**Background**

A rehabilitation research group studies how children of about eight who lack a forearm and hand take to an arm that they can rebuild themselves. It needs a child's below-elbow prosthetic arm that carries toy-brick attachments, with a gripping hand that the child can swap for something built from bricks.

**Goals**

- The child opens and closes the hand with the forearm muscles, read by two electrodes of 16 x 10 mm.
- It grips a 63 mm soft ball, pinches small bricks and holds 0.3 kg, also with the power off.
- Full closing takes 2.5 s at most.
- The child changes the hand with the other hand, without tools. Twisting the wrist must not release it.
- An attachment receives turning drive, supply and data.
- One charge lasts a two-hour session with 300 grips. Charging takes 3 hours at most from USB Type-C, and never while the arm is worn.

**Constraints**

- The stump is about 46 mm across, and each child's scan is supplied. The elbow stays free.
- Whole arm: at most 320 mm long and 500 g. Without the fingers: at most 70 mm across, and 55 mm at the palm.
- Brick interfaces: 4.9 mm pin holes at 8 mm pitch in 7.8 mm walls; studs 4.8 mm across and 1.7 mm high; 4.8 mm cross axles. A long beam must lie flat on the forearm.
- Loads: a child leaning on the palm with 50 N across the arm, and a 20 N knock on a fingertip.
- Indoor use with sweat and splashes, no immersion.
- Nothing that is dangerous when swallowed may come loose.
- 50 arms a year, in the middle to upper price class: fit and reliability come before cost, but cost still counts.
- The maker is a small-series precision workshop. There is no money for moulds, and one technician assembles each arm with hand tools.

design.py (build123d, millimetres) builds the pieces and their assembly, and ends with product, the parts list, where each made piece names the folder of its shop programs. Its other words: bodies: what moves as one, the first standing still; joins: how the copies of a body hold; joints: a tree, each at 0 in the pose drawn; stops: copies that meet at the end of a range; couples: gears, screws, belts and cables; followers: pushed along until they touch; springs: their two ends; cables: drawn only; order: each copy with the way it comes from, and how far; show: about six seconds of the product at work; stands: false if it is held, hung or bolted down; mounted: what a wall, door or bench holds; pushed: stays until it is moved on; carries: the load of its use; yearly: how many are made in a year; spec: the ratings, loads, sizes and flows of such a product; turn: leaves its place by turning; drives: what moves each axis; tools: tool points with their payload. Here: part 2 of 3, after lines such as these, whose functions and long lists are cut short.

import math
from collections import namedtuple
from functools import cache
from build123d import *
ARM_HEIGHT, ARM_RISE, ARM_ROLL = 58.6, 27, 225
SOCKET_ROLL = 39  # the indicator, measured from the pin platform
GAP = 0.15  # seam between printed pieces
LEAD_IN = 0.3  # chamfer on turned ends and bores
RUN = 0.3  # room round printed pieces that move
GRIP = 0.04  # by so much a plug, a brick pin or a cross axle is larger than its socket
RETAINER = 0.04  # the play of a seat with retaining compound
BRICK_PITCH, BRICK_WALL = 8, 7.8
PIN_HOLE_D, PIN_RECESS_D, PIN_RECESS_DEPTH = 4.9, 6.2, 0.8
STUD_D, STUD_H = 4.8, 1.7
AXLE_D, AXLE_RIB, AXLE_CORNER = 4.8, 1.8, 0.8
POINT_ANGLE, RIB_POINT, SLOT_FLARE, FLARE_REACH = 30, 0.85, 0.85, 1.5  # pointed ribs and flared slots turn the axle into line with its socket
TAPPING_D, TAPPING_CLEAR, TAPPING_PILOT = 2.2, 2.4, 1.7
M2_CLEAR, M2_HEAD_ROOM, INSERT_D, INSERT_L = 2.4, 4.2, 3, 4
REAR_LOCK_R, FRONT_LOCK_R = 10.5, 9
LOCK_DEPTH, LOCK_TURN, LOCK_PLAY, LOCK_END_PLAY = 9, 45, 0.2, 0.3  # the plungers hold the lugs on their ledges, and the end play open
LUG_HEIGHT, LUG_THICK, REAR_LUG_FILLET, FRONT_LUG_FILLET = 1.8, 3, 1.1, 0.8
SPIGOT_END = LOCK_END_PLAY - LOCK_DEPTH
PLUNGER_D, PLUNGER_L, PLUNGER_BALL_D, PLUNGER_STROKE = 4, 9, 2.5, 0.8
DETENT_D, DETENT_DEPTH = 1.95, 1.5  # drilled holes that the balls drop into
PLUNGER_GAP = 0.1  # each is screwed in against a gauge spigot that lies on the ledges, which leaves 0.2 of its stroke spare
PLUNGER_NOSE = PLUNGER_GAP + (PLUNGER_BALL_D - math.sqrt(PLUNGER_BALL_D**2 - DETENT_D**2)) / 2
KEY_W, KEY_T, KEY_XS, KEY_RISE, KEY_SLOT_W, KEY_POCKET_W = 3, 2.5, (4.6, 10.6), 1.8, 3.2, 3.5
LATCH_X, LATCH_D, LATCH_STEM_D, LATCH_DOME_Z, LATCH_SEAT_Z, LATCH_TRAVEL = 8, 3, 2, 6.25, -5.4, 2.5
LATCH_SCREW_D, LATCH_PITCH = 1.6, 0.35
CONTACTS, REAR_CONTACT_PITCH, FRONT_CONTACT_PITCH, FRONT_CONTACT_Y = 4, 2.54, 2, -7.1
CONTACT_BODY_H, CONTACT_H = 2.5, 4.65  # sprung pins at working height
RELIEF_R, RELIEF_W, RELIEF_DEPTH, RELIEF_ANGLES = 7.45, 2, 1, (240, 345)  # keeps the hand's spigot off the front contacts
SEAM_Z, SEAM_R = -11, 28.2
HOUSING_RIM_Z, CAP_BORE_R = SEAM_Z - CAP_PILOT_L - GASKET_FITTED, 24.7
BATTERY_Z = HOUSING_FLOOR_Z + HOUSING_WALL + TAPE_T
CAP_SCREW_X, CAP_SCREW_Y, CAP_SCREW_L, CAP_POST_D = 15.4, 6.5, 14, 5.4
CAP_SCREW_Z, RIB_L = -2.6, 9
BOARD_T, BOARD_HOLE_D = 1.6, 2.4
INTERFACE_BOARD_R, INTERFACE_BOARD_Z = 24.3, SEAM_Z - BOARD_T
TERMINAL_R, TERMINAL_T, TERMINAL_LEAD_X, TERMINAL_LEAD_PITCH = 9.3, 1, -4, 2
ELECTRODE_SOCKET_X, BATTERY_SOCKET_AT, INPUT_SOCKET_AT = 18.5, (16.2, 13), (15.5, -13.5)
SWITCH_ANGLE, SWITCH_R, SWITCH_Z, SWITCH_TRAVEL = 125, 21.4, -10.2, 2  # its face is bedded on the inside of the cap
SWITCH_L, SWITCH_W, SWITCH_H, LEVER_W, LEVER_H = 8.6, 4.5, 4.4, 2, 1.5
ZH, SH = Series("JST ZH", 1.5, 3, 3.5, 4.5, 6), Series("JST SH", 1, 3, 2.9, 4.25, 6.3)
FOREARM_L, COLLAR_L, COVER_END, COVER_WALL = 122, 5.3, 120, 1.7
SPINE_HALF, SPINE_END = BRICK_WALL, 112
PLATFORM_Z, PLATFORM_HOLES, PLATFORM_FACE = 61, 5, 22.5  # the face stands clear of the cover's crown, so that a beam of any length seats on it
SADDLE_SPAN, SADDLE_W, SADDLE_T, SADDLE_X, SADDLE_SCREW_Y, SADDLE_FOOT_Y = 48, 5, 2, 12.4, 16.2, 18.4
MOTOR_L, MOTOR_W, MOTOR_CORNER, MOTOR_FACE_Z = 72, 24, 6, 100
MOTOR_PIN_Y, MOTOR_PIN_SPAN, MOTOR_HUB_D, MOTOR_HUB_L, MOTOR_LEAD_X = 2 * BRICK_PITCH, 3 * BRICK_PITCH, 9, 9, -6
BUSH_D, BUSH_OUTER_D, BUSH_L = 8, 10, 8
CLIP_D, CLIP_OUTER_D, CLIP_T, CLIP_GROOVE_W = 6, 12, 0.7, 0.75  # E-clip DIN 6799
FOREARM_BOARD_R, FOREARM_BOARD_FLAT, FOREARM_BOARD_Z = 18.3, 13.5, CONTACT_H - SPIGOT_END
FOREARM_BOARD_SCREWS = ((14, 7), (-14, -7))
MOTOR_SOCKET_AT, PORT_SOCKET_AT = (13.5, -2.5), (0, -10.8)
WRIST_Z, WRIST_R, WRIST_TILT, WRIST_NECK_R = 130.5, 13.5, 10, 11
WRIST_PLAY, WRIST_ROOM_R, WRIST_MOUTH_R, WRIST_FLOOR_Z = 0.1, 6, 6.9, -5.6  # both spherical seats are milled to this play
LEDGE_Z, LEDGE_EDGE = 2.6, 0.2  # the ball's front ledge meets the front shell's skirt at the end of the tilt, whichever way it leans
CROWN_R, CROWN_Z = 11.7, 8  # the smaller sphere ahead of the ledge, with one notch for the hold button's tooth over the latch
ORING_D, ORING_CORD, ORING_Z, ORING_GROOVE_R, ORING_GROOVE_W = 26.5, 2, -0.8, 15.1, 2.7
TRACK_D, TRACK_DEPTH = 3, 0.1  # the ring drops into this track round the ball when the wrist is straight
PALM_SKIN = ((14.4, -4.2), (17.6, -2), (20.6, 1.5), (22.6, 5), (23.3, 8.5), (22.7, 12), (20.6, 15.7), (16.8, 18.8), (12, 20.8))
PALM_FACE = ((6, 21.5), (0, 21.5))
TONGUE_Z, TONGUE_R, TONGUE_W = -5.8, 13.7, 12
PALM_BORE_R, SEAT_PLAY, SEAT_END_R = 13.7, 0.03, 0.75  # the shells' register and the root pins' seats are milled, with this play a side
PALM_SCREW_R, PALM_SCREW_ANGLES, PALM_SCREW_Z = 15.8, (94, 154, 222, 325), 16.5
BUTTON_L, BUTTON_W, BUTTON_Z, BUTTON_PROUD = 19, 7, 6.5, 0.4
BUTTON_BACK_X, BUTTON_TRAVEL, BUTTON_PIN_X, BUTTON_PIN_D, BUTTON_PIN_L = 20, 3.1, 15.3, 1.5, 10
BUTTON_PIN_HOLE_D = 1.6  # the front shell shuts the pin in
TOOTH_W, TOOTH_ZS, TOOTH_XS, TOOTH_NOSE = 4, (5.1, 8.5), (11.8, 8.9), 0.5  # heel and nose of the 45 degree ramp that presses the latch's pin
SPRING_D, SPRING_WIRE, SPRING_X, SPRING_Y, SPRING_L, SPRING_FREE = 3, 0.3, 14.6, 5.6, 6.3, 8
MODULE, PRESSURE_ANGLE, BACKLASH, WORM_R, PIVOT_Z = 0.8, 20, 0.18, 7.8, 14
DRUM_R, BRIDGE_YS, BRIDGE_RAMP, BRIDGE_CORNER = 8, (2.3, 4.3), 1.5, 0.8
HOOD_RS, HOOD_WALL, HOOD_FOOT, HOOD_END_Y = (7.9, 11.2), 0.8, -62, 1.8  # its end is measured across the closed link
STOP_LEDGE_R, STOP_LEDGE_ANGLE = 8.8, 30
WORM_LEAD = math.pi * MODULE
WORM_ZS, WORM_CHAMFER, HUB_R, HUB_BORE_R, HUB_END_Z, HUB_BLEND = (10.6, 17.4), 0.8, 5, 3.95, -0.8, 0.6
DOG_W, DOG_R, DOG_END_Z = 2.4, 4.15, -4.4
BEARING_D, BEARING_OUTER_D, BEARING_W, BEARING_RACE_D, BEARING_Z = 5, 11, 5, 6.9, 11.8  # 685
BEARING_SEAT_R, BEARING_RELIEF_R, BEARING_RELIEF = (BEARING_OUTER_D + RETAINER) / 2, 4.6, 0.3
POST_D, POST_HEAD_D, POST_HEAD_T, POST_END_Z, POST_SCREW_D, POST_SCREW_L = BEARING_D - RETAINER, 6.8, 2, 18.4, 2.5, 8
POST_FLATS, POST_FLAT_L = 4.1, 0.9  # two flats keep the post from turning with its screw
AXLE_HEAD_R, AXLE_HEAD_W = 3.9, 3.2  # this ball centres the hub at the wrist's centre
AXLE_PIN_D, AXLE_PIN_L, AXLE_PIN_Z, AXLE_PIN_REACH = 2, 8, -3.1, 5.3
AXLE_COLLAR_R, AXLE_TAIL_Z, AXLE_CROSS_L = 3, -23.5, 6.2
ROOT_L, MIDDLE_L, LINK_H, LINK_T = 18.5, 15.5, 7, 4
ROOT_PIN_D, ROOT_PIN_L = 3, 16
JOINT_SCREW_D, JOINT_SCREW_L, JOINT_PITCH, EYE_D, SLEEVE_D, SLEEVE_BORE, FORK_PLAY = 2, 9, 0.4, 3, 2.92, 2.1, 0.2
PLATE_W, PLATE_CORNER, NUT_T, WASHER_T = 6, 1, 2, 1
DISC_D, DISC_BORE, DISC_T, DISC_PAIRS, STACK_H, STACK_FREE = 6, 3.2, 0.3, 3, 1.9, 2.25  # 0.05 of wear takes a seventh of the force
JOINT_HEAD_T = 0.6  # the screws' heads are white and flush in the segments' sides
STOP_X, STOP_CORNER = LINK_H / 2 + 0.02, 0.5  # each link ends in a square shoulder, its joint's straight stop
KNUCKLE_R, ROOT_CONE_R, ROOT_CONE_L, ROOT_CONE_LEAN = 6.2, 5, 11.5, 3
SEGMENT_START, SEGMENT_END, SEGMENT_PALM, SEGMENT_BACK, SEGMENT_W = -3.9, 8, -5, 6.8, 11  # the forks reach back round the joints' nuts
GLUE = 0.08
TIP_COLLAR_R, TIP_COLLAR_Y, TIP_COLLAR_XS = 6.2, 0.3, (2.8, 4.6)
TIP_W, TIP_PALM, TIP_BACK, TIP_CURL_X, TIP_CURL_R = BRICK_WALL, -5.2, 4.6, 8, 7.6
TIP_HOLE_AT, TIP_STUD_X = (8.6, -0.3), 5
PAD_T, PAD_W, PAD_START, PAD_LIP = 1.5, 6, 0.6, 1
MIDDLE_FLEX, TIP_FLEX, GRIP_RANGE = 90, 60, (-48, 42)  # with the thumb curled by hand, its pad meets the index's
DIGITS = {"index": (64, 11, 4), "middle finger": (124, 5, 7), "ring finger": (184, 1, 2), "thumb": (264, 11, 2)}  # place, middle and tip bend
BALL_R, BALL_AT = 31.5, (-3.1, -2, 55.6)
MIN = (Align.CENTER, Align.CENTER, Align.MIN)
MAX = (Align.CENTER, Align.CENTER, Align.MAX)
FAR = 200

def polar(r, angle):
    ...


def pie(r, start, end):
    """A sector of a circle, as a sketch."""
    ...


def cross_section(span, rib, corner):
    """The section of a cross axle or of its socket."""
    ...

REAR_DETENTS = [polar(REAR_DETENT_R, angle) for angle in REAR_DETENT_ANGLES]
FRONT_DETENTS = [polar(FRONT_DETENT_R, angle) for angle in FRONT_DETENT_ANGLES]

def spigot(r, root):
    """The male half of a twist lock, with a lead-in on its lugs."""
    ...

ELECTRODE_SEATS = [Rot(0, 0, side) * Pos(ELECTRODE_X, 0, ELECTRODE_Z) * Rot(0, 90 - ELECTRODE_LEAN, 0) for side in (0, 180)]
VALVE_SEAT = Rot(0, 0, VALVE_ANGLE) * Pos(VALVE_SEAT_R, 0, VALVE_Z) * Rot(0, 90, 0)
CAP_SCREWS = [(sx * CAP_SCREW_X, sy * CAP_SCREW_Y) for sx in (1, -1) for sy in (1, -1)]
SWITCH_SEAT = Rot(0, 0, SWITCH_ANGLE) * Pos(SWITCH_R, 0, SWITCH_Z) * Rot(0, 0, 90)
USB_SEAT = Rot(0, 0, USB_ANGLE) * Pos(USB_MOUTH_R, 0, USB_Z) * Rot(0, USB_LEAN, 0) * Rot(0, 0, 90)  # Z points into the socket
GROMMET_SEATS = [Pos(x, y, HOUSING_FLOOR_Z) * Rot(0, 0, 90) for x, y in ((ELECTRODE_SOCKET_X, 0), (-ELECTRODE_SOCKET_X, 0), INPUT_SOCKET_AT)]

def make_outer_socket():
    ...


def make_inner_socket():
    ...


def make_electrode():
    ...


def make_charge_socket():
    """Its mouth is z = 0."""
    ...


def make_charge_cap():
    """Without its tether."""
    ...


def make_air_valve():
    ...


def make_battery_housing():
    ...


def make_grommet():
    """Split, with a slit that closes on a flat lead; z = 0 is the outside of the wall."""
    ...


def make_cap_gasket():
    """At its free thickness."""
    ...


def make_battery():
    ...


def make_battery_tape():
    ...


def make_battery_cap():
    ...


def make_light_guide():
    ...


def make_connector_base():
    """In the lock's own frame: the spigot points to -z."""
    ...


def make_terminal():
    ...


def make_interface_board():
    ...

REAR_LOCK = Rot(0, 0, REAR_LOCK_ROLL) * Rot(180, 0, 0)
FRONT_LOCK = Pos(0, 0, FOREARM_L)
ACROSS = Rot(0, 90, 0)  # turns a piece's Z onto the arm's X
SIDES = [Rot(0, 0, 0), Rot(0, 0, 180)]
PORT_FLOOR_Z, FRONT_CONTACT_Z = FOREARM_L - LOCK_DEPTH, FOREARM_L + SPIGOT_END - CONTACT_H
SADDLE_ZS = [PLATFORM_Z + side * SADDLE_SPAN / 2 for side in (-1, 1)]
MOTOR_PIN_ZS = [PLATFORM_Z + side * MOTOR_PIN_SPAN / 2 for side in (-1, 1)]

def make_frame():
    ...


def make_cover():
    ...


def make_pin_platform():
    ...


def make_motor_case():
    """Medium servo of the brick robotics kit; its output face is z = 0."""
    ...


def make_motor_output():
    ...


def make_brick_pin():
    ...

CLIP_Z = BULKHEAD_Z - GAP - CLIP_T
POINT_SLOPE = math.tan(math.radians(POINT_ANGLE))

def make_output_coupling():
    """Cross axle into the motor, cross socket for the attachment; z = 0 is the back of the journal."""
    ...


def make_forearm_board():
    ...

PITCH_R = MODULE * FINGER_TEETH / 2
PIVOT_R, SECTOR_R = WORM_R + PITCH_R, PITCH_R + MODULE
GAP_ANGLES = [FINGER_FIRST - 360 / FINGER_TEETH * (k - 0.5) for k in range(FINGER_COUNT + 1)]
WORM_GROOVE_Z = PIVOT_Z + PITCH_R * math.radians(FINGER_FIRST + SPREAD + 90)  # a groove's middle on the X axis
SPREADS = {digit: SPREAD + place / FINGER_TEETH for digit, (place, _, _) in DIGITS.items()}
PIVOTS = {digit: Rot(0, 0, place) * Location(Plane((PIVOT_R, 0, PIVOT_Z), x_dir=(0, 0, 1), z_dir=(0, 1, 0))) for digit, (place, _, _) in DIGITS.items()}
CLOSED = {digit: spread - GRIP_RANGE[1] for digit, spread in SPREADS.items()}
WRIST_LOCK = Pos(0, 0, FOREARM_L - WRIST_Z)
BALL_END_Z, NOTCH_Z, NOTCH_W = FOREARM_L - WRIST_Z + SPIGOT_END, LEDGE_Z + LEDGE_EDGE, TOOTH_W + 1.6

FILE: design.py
KEY_TOP_Z, NECK_Z = BALL_END_Z + LUG_THICK + KEY_RISE, FOREARM_L - WRIST_Z + LOCK_END_PLAY
LATCH_BORE_D, LATCH_GUIDE_D, LATCH_GROOVE_W, LATCH_HEAD_Z = LATCH_D + LOCK_PLAY, LATCH_STEM_D + 0.1, LATCH_STEM_D + 2 * RUN, LATCH_SEAT_Z + SPRING_L
LEDGE_R, TRACK_R = math.sqrt(WRIST_R**2 - LEDGE_Z**2), math.sqrt(WRIST_R**2 - ORING_Z**2) - TRACK_DEPTH
WORM_ROOM_R, WORM_ROOM_Z = WORM_R + MODULE + RUN, WORM_ZS[1] + 0.4
SEAT_R, SEAT_HALF = ROOT_PIN_D / 2 + SEAT_PLAY, ROOT_PIN_L / 2 + 0.4
SKIRT_R, POST_SEAT_Z = PALM_BORE_R - SEAT_PLAY, POST_END_Z - POST_FLAT_L + 0.1
HOOD_HALF = LINK_T / 2 + RUN + HOOD_WALL
SPRING_SEATS = [Pos(SPRING_X, side * SPRING_Y, BUTTON_Z) * ACROSS for side in (1, -1)]
LATCH_SEAT = Pos(LATCH_X, 0, LATCH_SEAT_Z)


def radial_slot(start, width):
    """A slot with a round end at X = start, which runs out along X."""
    with BuildSketch() as slot:
        with Locations((start + WRIST_R, 0)):
            SlotOverall(2 * WRIST_R, width)
    return slot.sketch


def make_half_ball():
    with BuildPart() as ball:
        Sphere(WRIST_R)
        with Locations((0, 0, NECK_Z)):
            Cylinder(WRIST_NECK_R, 2, align=MIN)
            Cylinder(FAR, FAR, align=MAX, mode=Mode.SUBTRACT)
        split(bisect_by=Plane.XY.offset(LEDGE_Z), keep=Keep.BOTTOM)
        chamfer(ball.edges().sort_by(Axis.Z)[-1], LEDGE_EDGE)
        with Locations((0, 0, ORING_Z)):
            Torus(TRACK_R + TRACK_D / 2, TRACK_D / 2, mode=Mode.SUBTRACT)
        Sphere(CROWN_R, arc_size1=0, align=MIN)
        split(bisect_by=Plane.XY.offset(CROWN_Z), keep=Keep.BOTTOM)
        add(WRIST_LOCK * spigot(FRONT_LOCK_R, FRONT_LUG_FILLET))
        with Locations((0, 0, WRIST_FLOOR_Z)):
            Cylinder(WRIST_ROOM_R, FAR, align=MIN, mode=Mode.SUBTRACT)
            CounterSinkHole(PIN_HOLE_D / 2, PIN_HOLE_D / 2 + LEAD_IN, counter_sink_angle=90)
        with Locations((0, 0, NOTCH_Z)):
            Cone(WRIST_ROOM_R, WRIST_MOUTH_R, CROWN_Z - NOTCH_Z, align=MIN, mode=Mode.SUBTRACT)
            Box(2 * WRIST_R, NOTCH_W, WRIST_R, align=(Align.MIN, Align.CENTER, Align.MIN), mode=Mode.SUBTRACT)
        with Locations(LATCH_SEAT):  # the latch: bore for spring and head, guide and groove for the stem, and slot for the key
            Cylinder(LATCH_BORE_D / 2, FAR, align=MIN, mode=Mode.SUBTRACT)
            Cylinder(LATCH_GUIDE_D / 2, LATCH_SEAT_Z - NECK_Z, align=MAX, mode=Mode.SUBTRACT)
        extrude(Pos(0, 0, BALL_END_Z) * radial_slot(LATCH_X - LATCH_GROOVE_W / 2, LATCH_GROOVE_W), NECK_Z - BALL_END_Z, mode=Mode.SUBTRACT)
        extrude(Pos(0, 0, BALL_END_Z) * radial_slot(KEY_XS[0] - LOCK_PLAY, KEY_SLOT_W), KEY_TOP_Z - BALL_END_Z, mode=Mode.SUBTRACT)
        with Locations(*[(x, y, BALL_END_Z) for x, y in FRONT_DETENTS]):
            Cylinder(DETENT_D / 2, DETENT_DEPTH, align=MIN, mode=Mode.SUBTRACT)
        with BuildSketch(Plane.XY.offset(BALL_END_Z)):
            start, end = RELIEF_ANGLES
            SlotArc(Edge.make_three_point_arc(*[polar(RELIEF_R, angle) for angle in (start, (start + end) / 2, end)]), RELIEF_W)
        extrude(amount=RELIEF_DEPTH, dir=(0, 0, 1), mode=Mode.SUBTRACT)
    return ball.part


LATCH_RELIEF_D, LATCH_RELIEF_L = LATCH_SCREW_D - 1.3 * LATCH_PITCH, 0.9


def make_latch_pin():
    """Its dome lies under the hold button's tooth; its shoulder is screwed home on the key."""
    head, stem, thread, relief, end = LATCH_D / 2, LATCH_STEM_D / 2, LATCH_SCREW_D / 2, LATCH_RELIEF_D / 2, KEY_TOP_Z - KEY_T + GAP
    with BuildPart() as pin:
        with BuildSketch(Plane.XZ):
            with BuildLine():
                Polyline((0, LATCH_DOME_Z + head), (0, end), (thread - 0.2, end), (thread, end + 0.2), (thread, KEY_TOP_Z - LATCH_RELIEF_L),
                         (relief, KEY_TOP_Z - LATCH_RELIEF_L), (relief, KEY_TOP_Z), (stem, KEY_TOP_Z), (stem, LATCH_HEAD_Z), (head, LATCH_HEAD_Z), (head, LATCH_DOME_Z))
                CenterArc((0, LATCH_DOME_Z), head, 0, 90)
            make_face()
        revolve(axis=Axis.Z)
    return pin.part


def latch_key_blank():
    with BuildSketch() as blank:
        add(radial_slot(KEY_XS[0], KEY_W))
        Rectangle(2 * KEY_XS[1], FAR, mode=Mode.INTERSECT)
        fillet(blank.vertices().group_by(Axis.X)[-1], LEAD_IN)
    return blank.sketch


def make_latch_key():
    with BuildPart() as key:
        with BuildSketch():
            add(latch_key_blank())
            with Locations((LATCH_X, 0)):
                Circle(LATCH_SCREW_D / 2, mode=Mode.SUBTRACT)
        extrude(amount=KEY_T)
    return key.part


@cache
def palm_skin(proud=0):
    skin = [(r + proud, z) for r, z in PALM_SKIN]
    with BuildPart() as palm:
        with BuildSketch(Plane.XZ):
            with BuildLine():
                Spline(*skin, *PALM_FACE, tangents=((1, 0.45), (-1, 0)), tangent_scalars=(1, 1))
                Polyline(PALM_FACE[-1], (0, skin[0][1]), skin[0])
            make_face()
        revolve(axis=Axis.Z)
    return palm.part.rotate(Axis.Z, 200)


def knuckle(play, length):
    """A ball that runs into a cone along X: a root segment, or the room for it."""
    r = KNUCKLE_R + play
    lean = math.degrees(math.atan((KNUCKLE_R - ROOT_CONE_R) / ROOT_CONE_L))
    end_r = (r - length * polar(1, lean)[1]) / polar(1, lean)[0]
    with BuildPart() as cone:
        with BuildSketch():
            with BuildLine():
                ThreePointArc((-r, 0), polar(r, 135), polar(r, 90 - lean))
                Polyline(polar(r, 90 - lean), (length, end_r), (length, 0), (-r, 0))
            make_face()
        revolve(axis=Axis.X)
    return cone.part.rotate(Axis.X, 180).rotate(Axis.Z, ROOT_CONE_LEAN)


def knuckle_flat():
    """All that lies above the flat on a root segment's back."""
    with BuildPart() as waste:
        with BuildSketch():
            Polygon((0, KNUCKLE_R + 0.1), (ROOT_CONE_L + 1, ROOT_CONE_R + 0.3), (ROOT_CONE_L + 1, FAR), align=None)
        extrude(amount=KNUCKLE_R, both=True)
    return waste.part


def root_room(digit):
    """The way of a sector, up to the ledge that its last tooth closes on, and the seat of its pin."""
    last = GAP_ANGLES[-1] + CLOSED[digit]
    heel = polar(SECTOR_R, last + 2)[1] + 2 * RUN
    with BuildSketch() as ledge:
        add(pie(SECTOR_R + 2 * RUN, last - STOP_LEDGE_ANGLE, last))
        with Locations(Rot(0, 0, last)):
            add(tooth_gap())
        Circle(STOP_LEDGE_R, mode=Mode.SUBTRACT)
    with BuildPart() as room:
        Cylinder(SEAT_R, 2 * SEAT_HALF)
        fillet(room.edges().filter_by(GeomType.CIRCLE), SEAT_END_R)
        with BuildSketch():
            Circle(SECTOR_R + RUN)
            with Locations((0, max(heel, BRIDGE_YS[1] + RUN))):
                Rectangle(FAR, FAR, align=(Align.CENTER, Align.MIN), mode=Mode.SUBTRACT)
            add(ledge.sketch, mode=Mode.SUBTRACT)
        extrude(amount=LINK_T / 2 + RUN, both=True)
    return PIVOTS[digit] * room.part


def hood(digit):
    """A channel over a sector's teeth, shut by a lip that rides close over the link's drum."""
    across = lambda y: Rot(0, 0, CLOSED[digit]) * Pos(0, y)
    with BuildPart() as channel:
        with BuildSketch():
            add(pie(HOOD_RS[1], HOOD_FOOT, 45))
            Circle(HOOD_RS[0], mode=Mode.SUBTRACT)
            with Locations(across(HOOD_END_Y)):
                Rectangle(FAR, FAR, align=(Align.CENTER, Align.MIN), mode=Mode.SUBTRACT)
        extrude(amount=HOOD_HALF, both=True)
        fillet(channel.faces().sort_by(SortBy.AREA)[-1].edges(), HOOD_WALL - RUN)
        with BuildSketch():
            Circle(SECTOR_R + RUN)
            with Locations(across(HOOD_END_Y - HOOD_WALL)):
                Rectangle(FAR, FAR, align=(Align.CENTER, Align.MIN), mode=Mode.SUBTRACT)
            Circle(DRUM_R + RUN)
        extrude(amount=LINK_T / 2 + RUN, both=True, mode=Mode.SUBTRACT)
    return PIVOTS[digit] * channel.part


def button_outline(play):
    with BuildSketch(Plane.YZ) as oval:
        with Locations((0, BUTTON_Z)):
            SlotOverall(BUTTON_L + 2 * play, BUTTON_W + 2 * play)
    return oval.sketch


def tooth_way():
    with BuildPart() as tunnel:
        with Locations((0, 0, sum(TOOTH_ZS) / 2)):
            Box(BUTTON_BACK_X, TOOTH_W + 2 * LOCK_PLAY, TOOTH_ZS[1] - TOOTH_ZS[0] + 2 * LOCK_PLAY, align=(Align.MIN, Align.CENTER, Align.CENTER))
    return tunnel.part


def make_rear_palm():
    with BuildPart() as tongue:
        with BuildSketch(Plane.XZ):
            Polygon((0, TONGUE_Z), (TONGUE_R, TONGUE_Z), (PALM_SKIN[0][0] + 1.2, PALM_SKIN[0][1] + 1.2), (0, PALM_SKIN[0][1] + 1.2), align=None)
        revolve(axis=Axis.Z)
        with BuildSketch(Plane.YZ):
            with Locations((0, TONGUE_Z)):
                Trapezoid(TONGUE_W, 3, 120, align=(Align.CENTER, Align.MIN))
        extrude(amount=FAR, mode=Mode.INTERSECT)
    with BuildPart() as shell:
        add(palm_skin())
        split(bisect_by=Plane.XY.offset(PIVOT_Z), keep=Keep.BOTTOM)
        add(tongue.part)
        back, front, seat_r = ORING_Z - ORING_GROOVE_W / 2, ORING_Z + ORING_GROOVE_W / 2, WRIST_R + WRIST_PLAY
        with BuildSketch(Plane.XZ):  # ball seat, O-ring groove and the bore for the front shell's skirt
            with BuildLine():
                seat = RadiusArc((0, -seat_r), (math.sqrt(seat_r**2 - back**2), back), -seat_r)
                Polyline(seat @ 1, (ORING_GROOVE_R, back), (ORING_GROOVE_R, front), (PALM_BORE_R, front), (PALM_BORE_R, PIVOT_Z - LEAD_IN),
                         (PALM_BORE_R + LEAD_IN, PIVOT_Z), (0, PIVOT_Z), (0, -seat_r))
            make_face()
        revolve(axis=Axis.Z, mode=Mode.SUBTRACT)
        for digit, pivot in PIVOTS.items():
            opened = pivot * Rot(0, 0, SPREADS[digit] - GRIP_RANGE[0])
            land = palm_skin(-RUN) & (opened * knuckle_flat())  # the opened segment stops on it, just under the skin
            add(opened * knuckle(RUN, ROOT_CONE_L + 2), mode=Mode.SUBTRACT)
            add(land)
            add(root_room(digit), mode=Mode.SUBTRACT)
        extrude(Pos(BUTTON_BACK_X - BUTTON_TRAVEL, 0, 0) * button_outline(LOCK_PLAY), FAR, mode=Mode.SUBTRACT)
        add(tooth_way(), mode=Mode.SUBTRACT)
        with Locations(*SPRING_SEATS):
            Cylinder(SPRING_D / 2 + LOCK_PLAY, SPRING_L, align=MIN, mode=Mode.SUBTRACT)
        with Locations((BUTTON_PIN_X, 0, PIVOT_Z)):
            Cylinder(BUTTON_PIN_HOLE_D / 2, BUTTON_PIN_L + LOCK_PLAY, align=MAX, mode=Mode.SUBTRACT)
        with Locations(*[(*polar(PALM_SCREW_R, angle), PIVOT_Z) for angle in PALM_SCREW_ANGLES]):
            Cylinder(TAPPING_PILOT / 2, 8, align=MAX, mode=Mode.SUBTRACT)
    return shell.part


def make_front_palm():
    race, pilot = BEARING_Z + BEARING_W, BEARING_D / 2
    stop = lambda r: LEDGE_Z / math.cos(math.radians(WRIST_TILT)) + r * math.tan(math.radians(WRIST_TILT))
    with BuildPart() as shell:
        add(palm_skin())
        split(bisect_by=Plane.XY.offset(PIVOT_Z), keep=Keep.TOP)
        with BuildSketch(Plane.XZ):  # the skirt centres the shell, holds the ball's crown from the front and ends the wrist's tilt
            Polygon((0, stop(0)), (SKIRT_R - LEAD_IN, stop(SKIRT_R - LEAD_IN)), (SKIRT_R, stop(SKIRT_R) + LEAD_IN), (SKIRT_R, PIVOT_Z), (0, PIVOT_Z), align=None)
        revolve(axis=Axis.Z)
        with BuildSketch(Plane.XZ):
            Polygon((0, 0), (WORM_ROOM_R, 0), (WORM_ROOM_R, WORM_ROOM_Z), (BEARING_RACE_D / 2 + 1, WORM_ROOM_Z), (BEARING_RACE_D / 2, race),
                    (pilot + 0.2, race), (pilot, race + 0.2), (pilot, POST_SEAT_Z), (0, POST_SEAT_Z), align=None)
        revolve(axis=Axis.Z, mode=Mode.SUBTRACT)
        with BuildSketch(Plane.XY.offset(POST_SEAT_Z)):  # slot for the post's flats
            Circle(pilot + GAP)
            Rectangle(FAR, POST_FLATS + 2 * GAP, mode=Mode.INTERSECT)
        extrude(amount=POST_FLAT_L + 0.1, mode=Mode.SUBTRACT)
        Sphere(CROWN_R + WRIST_PLAY, mode=Mode.SUBTRACT)
        with Locations((0, 0, PALM_FACE[-1][1])):
            CounterSinkHole(POST_SCREW_D / 2 + 0.1, 2.8, counter_sink_angle=90)
        with BuildSketch():  # a notch for each root
            with Locations(*[Rot(0, 0, place) * Pos(PIVOT_R + KNUCKLE_R, 0) for place, _, _ in DIGITS.values()]):
                SlotCenterToCenter(2 * KNUCKLE_R, 2 * (KNUCKLE_R + RUN))
        extrude(amount=FAR, mode=Mode.SUBTRACT)
        with Locations(*[Rot(0, 0, place) * Pos(0, 0, PIVOT_Z) for place, _, _ in DIGITS.values()]):  # the skirt passes the sectors
            Box(FAR, LINK_T + 2 * RUN, PIVOT_Z, align=(Align.MIN, Align.CENTER, Align.MAX), mode=Mode.SUBTRACT)
        for digit, pivot in PIVOTS.items():
            add(root_room(digit), mode=Mode.SUBTRACT)
            add(pivot * Rot(0, 0, CLOSED[digit]) * knuckle(RUN + 0.05, ROOT_CONE_L), mode=Mode.SUBTRACT)
            add(hood(digit))
        with Locations((TOOTH_XS[0], 0, TOOTH_ZS[1] + RUN)):
            Box(BUTTON_W, TOOTH_W + 2 * RUN, PIVOT_Z, align=MAX, mode=Mode.SUBTRACT)
        with Locations(*[(*polar(PALM_SCREW_R, angle), PALM_SCREW_Z) for angle in PALM_SCREW_ANGLES]):
            Cylinder(TAPPING_CLEAR / 2, PALM_SCREW_Z - PIVOT_Z, align=MAX, mode=Mode.SUBTRACT)
            Cylinder(2.3, PIVOT_Z, align=MIN, mode=Mode.SUBTRACT)
    return shell.part

def make_hold_button():
    with BuildPart() as button:
        extrude(Pos(BUTTON_BACK_X, 0, 0) * button_outline(0), FAR)
        add(palm_skin(BUTTON_PROUD), mode=Mode.INTERSECT)
        (low, high), (heel, nose) = TOOTH_ZS, TOOTH_XS
        with BuildSketch(Plane.XZ):
            Polygon((heel, low), (BUTTON_BACK_X, low), (BUTTON_BACK_X, high), (nose, high), (nose, high - TOOTH_NOSE), align=None)
        extrude(amount=TOOTH_W / 2, both=True)
        with BuildSketch():  # slot for the retaining pin
            with Locations((BUTTON_PIN_X + (BUTTON_TRAVEL + RUN) / 2, 0)):
                SlotOverall(BUTTON_TRAVEL + RUN + BUTTON_PIN_D + 0.04, BUTTON_PIN_D + RUN)
        extrude(amount=PIVOT_Z, mode=Mode.SUBTRACT)
        with Locations(*SPRING_SEATS):
            Cylinder(SPRING_D / 2 + LOCK_PLAY, SPRING_L, align=MIN, mode=Mode.SUBTRACT)
    return button.part


def make_button_spring():
    with BuildPart() as spring:
        Cylinder(SPRING_D / 2, SPRING_L, align=MIN)
        Cylinder(SPRING_D / 2 - SPRING_WIRE, SPRING_L, align=MIN, mode=Mode.SUBTRACT)
    return spring.part


FLANK = math.tan(math.radians(PRESSURE_ANGLE))
WORM_TIP_R, WORM_ROOT_R = WORM_R + MODULE, WORM_R - 1.25 * MODULE
WORM_FACE_R = WORM_ROOT_R - 0.2
WORM_GROOVE_W = WORM_LEAD / 2 - 2 * (WORM_R - WORM_ROOT_R) * FLANK
LOST_MOTION = 180 - math.degrees(math.asin(DOG_W / 2 / DOG_R) + math.asin(AXLE_PIN_D / 2 / DOG_R))


def dog_section():
    with BuildSketch() as dog:
        Circle(HUB_R)
        Circle(DOG_R, mode=Mode.SUBTRACT)
        Rectangle(2 * HUB_R, DOG_W, align=(Align.MAX, Align.CENTER), mode=Mode.INTERSECT)
    return dog.sketch


def make_worm():
    back, front = WORM_ZS
    with BuildPart() as worm:
        with BuildSketch(Plane.XZ):
            Polygon((HUB_BORE_R, HUB_END_Z), (HUB_R, HUB_END_Z), (HUB_R, back - HUB_BLEND), (HUB_R + HUB_BLEND, back),
                    (WORM_FACE_R, back), (WORM_TIP_R, back + WORM_CHAMFER), (WORM_TIP_R, front - WORM_CHAMFER), (WORM_FACE_R, front),
                    (BEARING_SEAT_R + LEAD_IN, front), (BEARING_SEAT_R, front - LEAD_IN), (BEARING_SEAT_R, BEARING_Z), (BEARING_RELIEF_R, BEARING_Z),
                    (BEARING_RELIEF_R, BEARING_Z - BEARING_RELIEF), (HUB_BORE_R, BEARING_Z - BEARING_RELIEF), align=None)
        revolve(axis=Axis.Z)
        depth = WORM_TIP_R + 0.2 - WORM_ROOT_R
        with BuildSketch(Plane.XZ) as groove:
            Polygon(*[(WORM_ROOT_R + rise, side * (WORM_GROOVE_W / 2 + rise * FLANK)) for rise, side in ((0, -1), (depth, -1), (depth, 1), (0, 1))], align=None)
        turn = sweep(groove.sketch, Wire([Edge.make_helix(WORM_LEAD, WORM_LEAD, WORM_R)]), is_frenet=True, mode=Mode.PRIVATE)
        for k in range(-4, 1):
            add(Pos(0, 0, WORM_GROOVE_Z + k * WORM_LEAD) * turn, mode=Mode.SUBTRACT)
        extrude(Pos(0, 0, DOG_END_Z) * dog_section(), HUB_END_Z - DOG_END_Z)
    return worm.part


def make_worm_post():
    with BuildPart() as post:
        with Locations((0, 0, BEARING_Z)):
            Cylinder(POST_D / 2, POST_END_Z - BEARING_Z, align=MIN)
            chamfer(post.edges().sort_by(Axis.Z)[-1], LEAD_IN)
            Cylinder(POST_HEAD_D / 2, POST_HEAD_T, align=MAX)
        with Locations(*[(0, side * (POST_FLATS + POST_D) / 2, POST_END_Z) for side in (1, -1)]):
            Box(FAR, POST_D, POST_FLAT_L, align=MAX, mode=Mode.SUBTRACT)
        Cylinder(POST_SCREW_D / 2, FAR, mode=Mode.SUBTRACT)
    return post.part


AXLE_COLLAR_Z = WRIST_FLOOR_Z + WRIST_PLAY
AXLE_RIM_R = math.sqrt(AXLE_HEAD_R**2 - AXLE_HEAD_W**2 / 4)


def make_hand_axle():
    back, front = (AXLE_RIM_R, -AXLE_HEAD_W / 2), (AXLE_RIM_R, AXLE_HEAD_W / 2)
    with BuildPart() as axle:
        with BuildSketch(Plane.XZ):
            with BuildLine():
                Polyline(front, (0, front[1]), (0, AXLE_TAIL_Z), (AXLE_D / 2 - LEAD_IN, AXLE_TAIL_Z), (AXLE_D / 2, AXLE_TAIL_Z + 2 * LEAD_IN),
                         (AXLE_D / 2, AXLE_COLLAR_Z), (AXLE_COLLAR_R, AXLE_COLLAR_Z), (AXLE_COLLAR_R, back[1]), back)
                ThreePointArc(back, (AXLE_HEAD_R, 0), front)
            make_face()
        revolve(axis=Axis.Z)
        with BuildSketch(Plane.XY.offset(AXLE_TAIL_Z)):
            Circle(AXLE_D)
            add(cross_section(AXLE_D + 1, AXLE_RIB, AXLE_CORNER), mode=Mode.SUBTRACT)
        extrude(amount=AXLE_CROSS_L, mode=Mode.SUBTRACT)
        with BuildSketch(Plane.XY.offset(AXLE_TAIL_Z)):  # each rib ends in a ridge
            with GridLocations(2 * AXLE_D + AXLE_RIB - 2 * RIB_POINT, 2 * AXLE_D + AXLE_RIB - 2 * RIB_POINT, 2, 2):
                RectangleRounded(2 * AXLE_D, 2 * AXLE_D, AXLE_CORNER + RIB_POINT)
        extrude(amount=(RIB_POINT + 0.2) / POINT_SLOPE, taper=POINT_ANGLE, mode=Mode.SUBTRACT)
        with Locations(Pos(0, 0, AXLE_PIN_Z) * ACROSS):
            Cylinder((AXLE_PIN_D + RETAINER) / 2, FAR, mode=Mode.SUBTRACT)
    return axle.part


# ---------------------------------------------------------------- digits
def tooth_gap():
    """A gap along X: involute flanks from the base circle to the tip, over a round bottom."""
    base = PITCH_R * polar(1, PRESSURE_ANGLE)[0]
    involute = lambda r: math.sqrt((r / base) ** 2 - 1) - math.acos(base / r)
    half = (WORM_LEAD / 2 + BACKLASH) / 2 / PITCH_R - involute(PITCH_R)
    foot, middle, tip = [polar(r, math.degrees(half + involute(r))) for r in (base, PITCH_R + 0.1, SECTOR_R + 0.05)]
    bottom = (foot[0] - 0.1, foot[1])
    with BuildSketch() as gap:
        with BuildLine():
            RadiusArc((bottom[0] - foot[1], 0), bottom, foot[1])
            Line(bottom, foot)
            ThreePointArc(foot, middle, tip)
            Polyline(tip, (tip[0] + 1, tip[1]), (tip[0] + 1, 0))
            mirror(about=Plane.XZ)
        make_face()
    return gap.sketch


def root_link_blank():
    first, last, half, (under, top) = GAP_ANGLES[0] - 3, GAP_ANGLES[-1] + 2, LINK_H / 2, BRIDGE_YS
    toe, heel, foot, brow = polar(SECTOR_R, first), polar(SECTOR_R, last), polar(DRUM_R, first), (math.sqrt(DRUM_R**2 - under**2), under)
    with BuildSketch() as blank:
        with BuildLine():
            ThreePointArc(heel, polar(SECTOR_R, (first + last) / 2), toe)
            Line(toe, foot)
            RadiusArc(foot, brow, -DRUM_R)
            Polyline(brow, (ROOT_CONE_L, under), (ROOT_CONE_L, -half), (ROOT_L, -half))
            RadiusArc((ROOT_L, -half), (ROOT_L + half, 0), -half)
            Polyline((ROOT_L + half, 0), (ROOT_L + half, half), (ROOT_CONE_L + BRIDGE_RAMP, half), (ROOT_CONE_L, top), (-half / 2, top), heel)
        make_face()
        for corner in (foot, brow, (ROOT_CONE_L, under), (ROOT_CONE_L, -half), (ROOT_CONE_L + BRIDGE_RAMP, half)):
            fillet(blank.vertices().sort_by_distance(corner)[0], BRIDGE_CORNER)
        for corner, radius in (((-half / 2, top), half), ((ROOT_L + half, half), STOP_CORNER)):
            fillet(blank.vertices().sort_by_distance(corner)[0], radius)
    return blank.sketch


def make_root_link():
    with BuildPart() as link:
        with BuildSketch():
            add(root_link_blank())
            with Locations(*[Rot(0, 0, angle) for angle in GAP_ANGLES]):
                add(tooth_gap(), mode=Mode.SUBTRACT)
            Circle((ROOT_PIN_D + RETAINER) / 2, mode=Mode.SUBTRACT)
            with Locations((ROOT_L, 0)):
                Circle(EYE_D / 2, mode=Mode.SUBTRACT)
        extrude(amount=LINK_T / 2, both=True)
    return link.part


def middle_link_blank():
    """Its back is glued in hard against the root link's shoulder, with the finger straight."""
    with BuildSketch() as blank:
        with Locations((STOP_X, 0)):
            Rectangle(MIDDLE_L + LINK_H / 2 - STOP_X, LINK_H, align=(Align.MIN, Align.CENTER))
        chamfer(blank.vertices().group_by(Axis.X)[0], LEAD_IN)
        fillet(blank.vertices().sort_by_distance((2 * MIDDLE_L, LINK_H))[0], STOP_CORNER)
        fillet(blank.vertices().sort_by_distance((2 * MIDDLE_L, -LINK_H))[0], LINK_H / 2)
        Circle(LINK_H / 2 + RUN, mode=Mode.SUBTRACT)
    return blank.sketch


def make_middle_link():
    with BuildPart() as link:
        with BuildSketch():
            add(middle_link_blank())
            with Locations((MIDDLE_L, 0)):
                Circle(EYE_D / 2, mode=Mode.SUBTRACT)
        extrude(amount=LINK_T / 2, both=True)
    return link.part


NUT_Z, STACK_Z = -LINK_T / 2 - NUT_T, LINK_T / 2 + WASHER_T
SLEEVE_L = LINK_T + WASHER_T + STACK_H


def plate_outline(play=0):
    with BuildSketch() as square:
        RectangleRounded(PLATE_W + 2 * play, PLATE_W + 2 * play, PLATE_CORNER + play)
    return square.sketch


def make_joint_nut():
    with BuildPart() as nut:
        extrude(plate_outline(), NUT_T)
        Hole(JOINT_SCREW_D / 2)
    return nut.part


def make_joint_washer():
    with BuildPart() as washer:
        extrude(plate_outline(), WASHER_T)
        Hole(DISC_BORE / 2)
    return washer.part


def make_joint_sleeve():
    with BuildPart() as sleeve:
        Cylinder(SLEEVE_D / 2, SLEEVE_L, align=MIN)
        Hole(SLEEVE_BORE / 2)
    return sleeve.part


def fork(flex):
    """The slot for a link's end and the way of its shoulder, with the pockets for nut, washer and springs; the stops, straight and fully bent, lie at STOP_X."""
    with BuildPart() as slot:
        with BuildSketch():
            Circle(LINK_H / 2 + RUN)
            add(pie(STOP_X * math.sqrt(2), 45, 45 + flex))
            for angle in (0, flex / 2, flex):
                with Locations(Rot(0, 0, angle)):
                    Rectangle(ROOT_L, 2 * STOP_X, align=(Align.MAX, Align.CENTER))
                    Rectangle(STOP_X, STOP_X, align=Align.MIN)
            add(plate_outline(GLUE))
        extrude(amount=LINK_T / 2 + FORK_PLAY, both=True)
        extrude(Pos(0, 0, NUT_Z - GLUE) * plate_outline(GLUE), STACK_Z - NUT_Z + GLUE + FORK_PLAY)
        Cylinder(DISC_D / 2 + GLUE, LINK_H, align=MIN)
        Cylinder(M2_CLEAR / 2, 2 * RUN - NUT_Z - FORK_PLAY, align=MAX)  # room for the screw's tip
    return slot.part


def make_root_segment():
    """A saddle, which goes onto the link from its back."""
    under, top = BRIDGE_YS
    with BuildPart() as segment:
        add(knuckle(0, ROOT_CONE_L))
        fillet(segment.faces().sort_by(Axis.X)[-1].edges(), 0.6)
        add(knuckle_flat(), mode=Mode.SUBTRACT)
        with Locations((0, top + GLUE, 0)):
            Box(FAR, FAR, LINK_T + 2 * GLUE, align=(Align.CENTER, Align.MAX, Align.CENTER), mode=Mode.SUBTRACT)
        with BuildSketch():  # it closes over the hood
            with Locations((0, under)):
                Rectangle(ROOT_L, ROOT_L, align=(Align.MIN, Align.MAX))
            Circle(HOOD_RS[0] - RUN, mode=Mode.SUBTRACT)
        extrude(amount=HOOD_HALF + RUN, both=True, mode=Mode.SUBTRACT)
        Cylinder(ROOT_PIN_D / 2 + GLUE, FAR, mode=Mode.SUBTRACT)
    return segment.part


def make_middle_segment():
    with BuildPart() as segment:
        for x, width, back in ((SEGMENT_START, SEGMENT_W, SEGMENT_BACK), (SEGMENT_END, SEGMENT_W - 0.8, SEGMENT_BACK - 0.4)):
            with BuildSketch(Plane.YZ.offset(x)):
                with Locations(((back + SEGMENT_PALM) / 2, 0)):
                    RectangleRounded(back - SEGMENT_PALM, width, 3)
        loft()
        fillet(segment.faces().filter_by(Axis.X).edges(), 0.6)
        add(fork(MIDDLE_FLEX), mode=Mode.SUBTRACT)
        with Locations((STOP_X - LEAD_IN, 0, 0)):
            Box(MIDDLE_L, LINK_H + 2 * GLUE, LINK_T + 2 * GLUE, align=(Align.MIN, Align.CENTER, Align.CENTER), mode=Mode.SUBTRACT)
    return segment.part


TIP_CURL_Y = TIP_PALM + TIP_CURL_R
TIP_END = TIP_CURL_X + TIP_CURL_R


def make_tip_segment():
    with BuildPart() as collar:
        with BuildSketch():
            with Locations((0, TIP_COLLAR_Y)):
                Polygon((SEGMENT_START, 0), (SEGMENT_START, TIP_COLLAR_R - 1), (SEGMENT_START + 1, TIP_COLLAR_R), (TIP_COLLAR_XS[0], TIP_COLLAR_R),
                        (TIP_COLLAR_XS[1], TIP_W / 2 - 0.4), (TIP_COLLAR_XS[1], 0), align=None)
        revolve(axis=Axis((0, TIP_COLLAR_Y, 0), (1, 0, 0)))
        split(bisect_by=Plane.ZX.offset(TIP_PALM))
        with Locations((TIP_STUD_X - BRICK_WALL / 2 - 0.2, TIP_BACK, 0)):  # a plate lies flat on both studs
            Box(BRICK_PITCH, BRICK_PITCH, FAR, align=(Align.MIN, Align.MIN, Align.CENTER), mode=Mode.SUBTRACT)
    with BuildPart() as tip:
        with BuildSketch():
            with BuildLine():
                Polyline((TIP_END, TIP_CURL_Y), (TIP_END, TIP_BACK), (0, TIP_BACK), (0, TIP_PALM), (TIP_CURL_X, TIP_PALM))
                RadiusArc((TIP_CURL_X, TIP_PALM), (TIP_END, TIP_CURL_Y), -TIP_CURL_R)
            make_face()
        extrude(amount=TIP_W / 2, both=True)
        fillet(tip.faces().filter_by(Axis.Z).edges(), (TIP_W - PAD_W) / 2)
        add(collar.part)
        with Locations(*[Pos(TIP_STUD_X + k * BRICK_PITCH, TIP_BACK, 0) * Rot(-90, 0, 0) for k in (0, 1)]):
            Cylinder(STUD_D / 2, STUD_H, align=MIN)
        fillet(tip.edges().filter_by(GeomType.CIRCLE).filter_by_position(Axis.Y, TIP_BACK + STUD_H - 0.01, TIP_BACK + STUD_H + 0.01), 0.3)
        with Locations(*[Pos(*TIP_HOLE_AT, 0) * Rot(side, 0, 0) * Pos(0, 0, TIP_W / 2) for side in (0, 180)]):
            CounterBoreHole(PIN_HOLE_D / 2, PIN_RECESS_D / 2, PIN_RECESS_DEPTH, TIP_W)
        add(fork(TIP_FLEX), mode=Mode.SUBTRACT)
    return tip.part


def make_tip_pad():
    with BuildPart() as pad:
        with BuildSketch():
            with Locations((TIP_CURL_X, TIP_CURL_Y)):
                add(pie(TIP_CURL_R + PAD_T, -90, 0))
                Circle(TIP_CURL_R, mode=Mode.SUBTRACT)
            with Locations((PAD_START, TIP_PALM - PAD_T)):
                Rectangle(TIP_CURL_X - PAD_START, PAD_T, align=Align.MIN)
            with Locations((TIP_END, TIP_CURL_Y)):
                Rectangle(PAD_T, PAD_LIP, align=Align.MIN)
        extrude(amount=PAD_W / 2, both=True)
    return pad.part


# ---------------------------------------------------------------- standard parts
def make_foam_ball():
    with BuildPart() as ball:
        Sphere(BALL_R)
    return ball.part


def make_rod(d, length, edge):
    """A dowel pin, standing on z = 0."""
    with BuildPart() as rod:
        Cylinder(d / 2, length, align=MIN)
        chamfer(rod.edges().filter_by(GeomType.CIRCLE), edge)
    return rod.part


def make_sleeve(bore, outside, length):
    """A bush, washer or bearing ring, standing on z = 0."""
    with BuildPart() as sleeve:
        Cylinder(outside / 2, length, align=MIN)
        Cylinder(bore / 2, length, align=MIN, mode=Mode.SUBTRACT)
    return sleeve.part


def make_joint_screw():
    r, head = JOINT_SCREW_D / 2, DISC_D / 2
    with BuildPart() as screw:
        with BuildSketch(Plane.XZ):
            Polygon((0, -JOINT_SCREW_L), (r - 0.2, -JOINT_SCREW_L), (r, 0.2 - JOINT_SCREW_L), (r, 0), (head, 0), (head, JOINT_HEAD_T - 0.2), (head - 0.3, JOINT_HEAD_T),
                    (0, JOINT_HEAD_T), align=None)
        revolve(axis=Axis.Z)
        with Locations(Pos(0, 0, JOINT_HEAD_T), Pos(0, 0, JOINT_HEAD_T) * Rot(0, 0, 90)):
            Box(1.6, 0.4, 1.8, mode=Mode.SUBTRACT)
    return screw.part


def make_disc_spring():
    """The whole stack as fitted, with a seam between its nested pairs."""
    with BuildPart() as stack:
        add(make_sleeve(DISC_BORE, DISC_D, STACK_H))
        with Locations(*[(0, 0, k * STACK_H / DISC_PAIRS) for k in range(1, DISC_PAIRS)]):
            Torus(DISC_D / 2, DISC_T / 2, mode=Mode.SUBTRACT)
    return stack.part


def make_clip():
    """Its mouth opens toward -X."""
    with BuildPart() as clip:
        add(make_sleeve(CLIP_D, CLIP_OUTER_D, CLIP_T))
        Box(CLIP_OUTER_D, 0.88 * CLIP_D, CLIP_T, align=(Align.MAX, Align.CENTER, Align.MIN), mode=Mode.SUBTRACT)
    return clip.part


def make_insert():
    with BuildPart() as insert:
        Cylinder(INSERT_D / 2, INSERT_L, align=MAX)
        Hole(1)
    return insert.part


def make_tapping_screw(length):
    r = TAPPING_D / 2
    with BuildPart() as screw:
        with BuildSketch(Plane.XZ):
            Polygon((0, -length), (0.2, -length), (r, 1.76 - length), (r, 0), (2.1, 0), (2.1, 1.06), (1.4, 1.83), (0, 1.83), align=None)
        revolve(axis=Axis.Z)
        with Locations(Pos(0, 0, 1.83), Pos(0, 0, 1.83) * Rot(0, 0, 90)):
            Box(2, 0.5, 2, mode=Mode.SUBTRACT)
    return screw.part


def make_cap_screw():
    with BuildPart() as screw:
        Cylinder(1, CAP_SCREW_L, align=MAX)
        Cylinder(1.9, 2, align=MIN)
        with BuildSketch(Plane.XY.offset(2)):
            RegularPolygon(0.75, 6, major_radius=False)
        extrude(amount=-1.1, mode=Mode.SUBTRACT)
    return screw.part


def make_post_screw():
    r = POST_SCREW_D / 2
    with BuildPart() as screw:
        with BuildSketch(Plane.XZ):
            Polygon((0, -POST_SCREW_L), (r, -POST_SCREW_L), (r, r - 2.8), (2.8, 0), (0, 0), align=None)
        revolve(axis=Axis.Z)
        with BuildSketch():
            RegularPolygon(0.75, 6, major_radius=False)
        extrude(amount=-1.1, mode=Mode.SUBTRACT)
    return screw.part


def make_o_ring():
    with BuildPart() as ring:
        Torus((ORING_D + ORING_CORD) / 2, ORING_CORD / 2)
    return ring.part


def make_plunger_body():
    r = PLUNGER_BALL_D / 2
    with BuildPart() as body:
        Cylinder(PLUNGER_D / 2, PLUNGER_L, align=MAX)
        chamfer(body.edges().filter_by(GeomType.CIRCLE), 0.3)
        Cylinder(r - 0.02, 0.15, align=MAX, mode=Mode.SUBTRACT)  # rolled in, keeps the ball
        with Locations((0, 0, -0.15)):
            Cylinder(r + 0.05, 0.6 * PLUNGER_L, align=MAX, mode=Mode.SUBTRACT)
        with Locations((0, 0, -PLUNGER_L)):
            Box(PLUNGER_D, 0.6, 0.7, align=MIN, mode=Mode.SUBTRACT)
    return body.part


def make_plunger_ball():
    with BuildPart() as ball:
        with Locations((0, 0, PLUNGER_STROKE - PLUNGER_BALL_D / 2)):
            Sphere(PLUNGER_BALL_D / 2)
    return ball.part


def make_contact_strip(pitch):
    """Four sprung pins in a row along X, at working height."""
    with BuildPart() as strip:
        Box(CONTACTS * pitch, pitch, CONTACT_BODY_H, align=MIN)
        with GridLocations(pitch, 0, CONTACTS, 1):
            Cylinder(0.75, CONTACT_H - 1.2, align=MIN)
            Cylinder(0.5, CONTACT_H, align=MIN)
        fillet(strip.edges().group_by(Axis.Z)[-1], 0.4)
    return strip.part


def plug_section(series, ways, tight=0):
    with BuildSketch() as section:
        Rectangle((ways - 1) * series.pitch + series.ends - 1 + tight, series.width - 1.2)
        with Locations((0, 0.6)):
            Rectangle(1, series.width - 1.2)  # key
    return section.sketch


def make_plug_socket(series, ways):
    with BuildPart() as socket:
        Box((ways - 1) * series.pitch + series.ends, series.width, series.height, align=MIN)
        extrude(Pos(0, 0, 1) * plug_section(series, ways), series.top, mode=Mode.SUBTRACT)
    return socket.part


def make_plug(series, ways):
    with BuildPart() as plug:
        extrude(Pos(0, 0, 1) * plug_section(series, ways, GRIP), series.top - 1)
        with Locations((0, 0, series.top)):
            Box((ways - 1) * series.pitch + series.ends, series.width - 0.7, 0.8, align=MAX)  # grip
    return plug.part


def make_switch_body():
    with BuildPart() as body:
        Box(SWITCH_L, SWITCH_W, SWITCH_H, align=MIN)
        with Locations((0, -SWITCH_W / 2, SWITCH_H / 2)):
            Box(SWITCH_TRAVEL + LEVER_W + 0.04, 2, LEVER_H + 0.1, mode=Mode.SUBTRACT)
    return body.part


def make_switch_lever():
    with BuildPart() as lever:
        with Locations((-SWITCH_TRAVEL / 2, -1.3, SWITCH_H / 2)):
            Box(LEVER_W, 5.95, LEVER_H, align=(Align.CENTER, Align.MAX, Align.CENTER))
    return lever.part


# ---------------------------------------------------------------- places
ARM = Pos(0, 0, ARM_HEIGHT) * Rot(0, 90 - ARM_RISE, 0) * Rot(0, 0, ARM_ROLL)
SOCKET = ARM * Rot(0, 0, SOCKET_ROLL)
HAND = ARM * Pos(0, 0, WRIST_Z)
FLIP = Rot(180, 0, 0)
ROOTS = [HAND * PIVOTS[digit] * Rot(0, 0, SPREADS[digit]) for digit in DIGITS]
MIDDLES = [root * Pos(ROOT_L, 0, 0) * Rot(0, 0, -bend) for root, (_, bend, _) in zip(ROOTS, DIGITS.values())]
TIPS = [middle * Pos(MIDDLE_L, 0, 0) * Rot(0, 0, -bend) for middle, (_, _, bend) in zip(MIDDLES, DIGITS.values())]
JOINTS = [*MIDDLES, *TIPS]
PLUNGERS = [*[ARM * REAR_LOCK * Pos(x, y, LOCK_END_PLAY - PLUNGER_GAP) for x, y in REAR_DETENTS],
            *[ARM * FRONT_LOCK * Pos(x, y, SPIGOT_END - PLUNGER_GAP) for x, y in FRONT_DETENTS]]
SWITCH, USB = SOCKET * SWITCH_SEAT, SOCKET * USB_SEAT
BATTERY_PLUG, INPUT_PLUG = [SOCKET * Pos(*spot, INTERFACE_BOARD_Z) * Rot(0, 0, 90) * FLIP for spot in (BATTERY_SOCKET_AT, INPUT_SOCKET_AT)]
ELECTRODE_PLUGS = [SOCKET * side * Pos(ELECTRODE_SOCKET_X, 0, INTERFACE_BOARD_Z) * Rot(0, 0, 90) * FLIP for side in SIDES]
CAP_PLUG = SOCKET * Pos(0, 0, SEAM_Z) * Rot(0, 0, 180)
PORT_PLUG = ARM * Pos(*PORT_SOCKET_AT, FOREARM_BOARD_Z + BOARD_T)
MOTOR_PLUG = ARM * Pos(*MOTOR_SOCKET_AT, FOREARM_BOARD_Z + BOARD_T) * Rot(0, 0, 90)
FRONT_CONTACTS = ARM * Pos(0, FRONT_CONTACT_Y, FRONT_CONTACT_Z)

if __name__ == "__main__":
    electrode, grommet, insert, cap_screw = make_electrode(), make_grommet(), make_insert(), make_cap_screw()
    cover, platform, brick_pin = make_cover(), make_pin_platform(), make_brick_pin()
    short_screw, long_screw = make_tapping_screw(6.5), make_tapping_screw(9.5)
    plunger_body, plunger_ball, spring = make_plunger_body(), make_plunger_ball(), make_button_spring()
    electrode_socket, electrode_plug = make_plug_socket(SH, 3), make_plug(SH, 3)
    root_link, root_segment, middle_link, middle_segment = make_root_link(), make_root_segment(), make_middle_link(), make_middle_segment()
    tip_segment, tip_pad = make_tip_segment(), make_tip_pad()
    root_pin, joint_screw = make_rod(ROOT_PIN_D, ROOT_PIN_L, 0.3), make_joint_screw()
    nut, washer, sleeve, disc_spring = make_joint_nut(), make_joint_washer(), make_joint_sleeve(), make_disc_spring()
    assembly = Compound(children=[
        SOCKET * make_outer_socket(),  # Outer socket-1
        SOCKET * make_inner_socket(),  # Inner socket-1
        *[SOCKET * seat * electrode for seat in ELECTRODE_SEATS],  # Electrode
        SOCKET * VALVE_SEAT * make_air_valve(),  # Air valve-1
        USB * make_charge_socket(),  # Charge socket-1
        USB * make_charge_cap(),  # Charge cap-1
        SOCKET * make_battery_housing(),  # Battery housing-1
        *[SOCKET * seat * grommet for seat in GROMMET_SEATS],  # Grommet
        SOCKET * Pos(0, 0, HOUSING_RIM_Z) * make_cap_gasket(),  # Cap gasket-1
        *[SOCKET * Pos(x, y, INTERFACE_BOARD_Z) * insert for x, y in CAP_SCREWS],  # Insert
        SOCKET * Pos(0, 0, BATTERY_Z) * make_battery_tape(),  # Battery tape-1
        SOCKET * Pos(0, 0, BATTERY_Z) * make_battery(),  # Battery-1
        SOCKET * Pos(0, 0, INTERFACE_BOARD_Z) * make_interface_board(),  # Interface board-1
        SWITCH * make_switch_body(),  # Switch body-1
        SWITCH * make_switch_lever(),  # Switch lever-1
        BATTERY_PLUG * make_plug_socket(ZH, 3),  # Battery socket-1
        BATTERY_PLUG * make_plug(ZH, 3),  # Battery plug-1
        INPUT_PLUG * make_plug_socket(ZH, 2),  # Input socket-1
        INPUT_PLUG * make_plug(ZH, 2),  # Input plug-1
        *[place * electrode_socket for place in ELECTRODE_PLUGS],  # Electrode socket
        *[place * electrode_plug for place in ELECTRODE_PLUGS],  # Electrode plug
        CAP_PLUG * make_plug_socket(ZH, 6),  # Cap socket-1
        CAP_PLUG * make_plug(ZH, 6),  # Cap plug-1
        SOCKET * make_light_guide(),  # Light guide-1
        SOCKET * make_battery_cap(),  # Battery cap-1
        ARM * REAR_LOCK * make_connector_base(),  # Connector base-1
        ARM * Pos(0, 0, -SPIGOT_END - TERMINAL_T) * make_terminal(),  # Terminal-1
        *[SOCKET * Pos(x, y, CAP_SCREW_Z) * cap_screw for x, y in CAP_SCREWS],  # Cap screw
        ARM * make_frame(),  # Frame-1
        *[place * plunger_body for place in PLUNGERS],  # Plunger body
        *[place * Pos(0, 0, PLUNGER_NOSE - PLUNGER_STROKE) * plunger_ball for place in PLUNGERS],  # Plunger ball
        ARM * Pos(0, 0, FOREARM_BOARD_Z) * make_forearm_board(),  # Forearm board-1
        ARM * Pos((CONTACTS - 1) * REAR_CONTACT_PITCH / 2, 0, FOREARM_BOARD_Z) * FLIP * make_contact_strip(REAR_CONTACT_PITCH),  # Rear contacts-1
        FRONT_CONTACTS * make_contact_strip(FRONT_CONTACT_PITCH),  # Front contacts-1
        PORT_PLUG * make_plug_socket(ZH, 4),  # Bus socket-1
        PORT_PLUG * make_plug(ZH, 4),  # Bus plug-1
        MOTOR_PLUG * make_plug_socket(ZH, 6),  # Motor socket-1
        MOTOR_PLUG * make_plug(ZH, 6),  # Motor plug-1
        *[ARM * Pos(x, y, FOREARM_BOARD_Z + BOARD_T) * short_screw for x, y in FOREARM_BOARD_SCREWS],  # Board screw
        *[ARM * Pos(0, MOTOR_PIN_Y, z) * ACROSS * brick_pin for z in MOTOR_PIN_ZS],  # Brick pin
        ARM * Pos(0, 0, MOTOR_FACE_Z) * make_motor_case(),  # Motor case-1
        ARM * Pos(0, 0, MOTOR_FACE_Z) * make_motor_output(),  # Motor output-1
        ARM * Pos(0, 0, MOTOR_FACE_Z + RUN) * make_output_coupling(),  # Output coupling-1
        ARM * Pos(0, 0, CLIP_Z) * make_clip(),  # Coupling clip-1
        ARM * Pos(0, 0, PORT_FLOOR_Z - BUSH_L) * make_sleeve(BUSH_D, BUSH_OUTER_D, BUSH_L),  # Port bush-1

        *[ARM * side * Pos(0, 0, PLATFORM_Z) * platform for side in SIDES],  # Pin platform
        *[ARM * side * Pos(SPINE_HALF + SADDLE_T, y, z) * ACROSS * short_screw for side in SIDES for y in (SADDLE_SCREW_Y, -SADDLE_SCREW_Y) for z in SADDLE_ZS],  # Platform screw
        *[ARM * side * cover for side in SIDES],  # Cover
        HAND * make_half_ball(),  # Half ball-1
        HAND * Pos(LATCH_X, 0, 0) * make_latch_pin(),  # Latch pin-1
        HAND * Pos(0, 0, KEY_TOP_Z - KEY_T) * make_latch_key(),  # Latch key-1
        HAND * make_rear_palm(),  # Rear palm-1
        HAND * Pos(0, 0, ORING_Z) * make_o_ring(),  # Wrist ring-1
        HAND * make_hold_button(),  # Hold button-1
        *[HAND * seat * spring for seat in (*SPRING_SEATS, LATCH_SEAT)],  # Button spring
        HAND * Pos(BUTTON_PIN_X, 0, PIVOT_Z - BUTTON_PIN_L - LOCK_PLAY) * make_rod(BUTTON_PIN_D, BUTTON_PIN_L, 0.15),  # Button pin-1
        HAND * make_hand_axle(),  # Hand axle-1
        HAND * Pos(AXLE_PIN_REACH - AXLE_PIN_L, 0, AXLE_PIN_Z) * ACROSS * make_rod(AXLE_PIN_D, AXLE_PIN_L, 0.2),  # Axle pin-1
        HAND * make_worm(),  # Worm-1
        HAND * Pos(0, 0, BEARING_Z) * make_sleeve(BEARING_RACE_D + 0.1, BEARING_OUTER_D, BEARING_W),  # Bearing outer ring-1
        HAND * Pos(0, 0, BEARING_Z) * make_sleeve(BEARING_D, BEARING_RACE_D, BEARING_W),  # Bearing inner ring-1
        HAND * make_worm_post(),  # Worm post-1
        HAND * make_front_palm(),  # Front palm-1
        HAND * Pos(0, 0, PALM_FACE[-1][1]) * make_post_screw(),  # Post screw-1
        *[HAND * Pos(*polar(PALM_SCREW_R, angle), PALM_SCREW_Z) * long_screw for angle in PALM_SCREW_ANGLES],  # Palm screw
        *[place * root_link for place in ROOTS],  # Root link
        *[place * root_segment for place in ROOTS],  # Root segment
        *[place * Pos(0, 0, -ROOT_PIN_L / 2) * root_pin for place in ROOTS],  # Root pin
        *[place * middle_segment for place in MIDDLES],  # Middle segment
        *[place * middle_link for place in MIDDLES],  # Middle link
        *[place * tip_segment for place in TIPS],  # Tip segment
        *[place * tip_pad for place in TIPS],  # Tip pad
        *[place * Pos(0, 0, NUT_Z) * nut for place in JOINTS],  # Joint nut
        *[place * Pos(0, 0, LINK_T / 2) * washer for place in JOINTS],  # Joint washer
        *[place * Pos(0, 0, -LINK_T / 2) * sleeve for place in JOINTS],  # Joint sleeve
        *[place * Pos(0, 0, STACK_Z) * disc_spring for place in JOINTS],  # Disc spring
        *[place * Pos(0, 0, STACK_Z + STACK_H) * joint_screw for place in JOINTS],  # Joint screw
        HAND * Pos(*BALL_AT) * make_foam_ball(),  # Foam ball-1
    ])
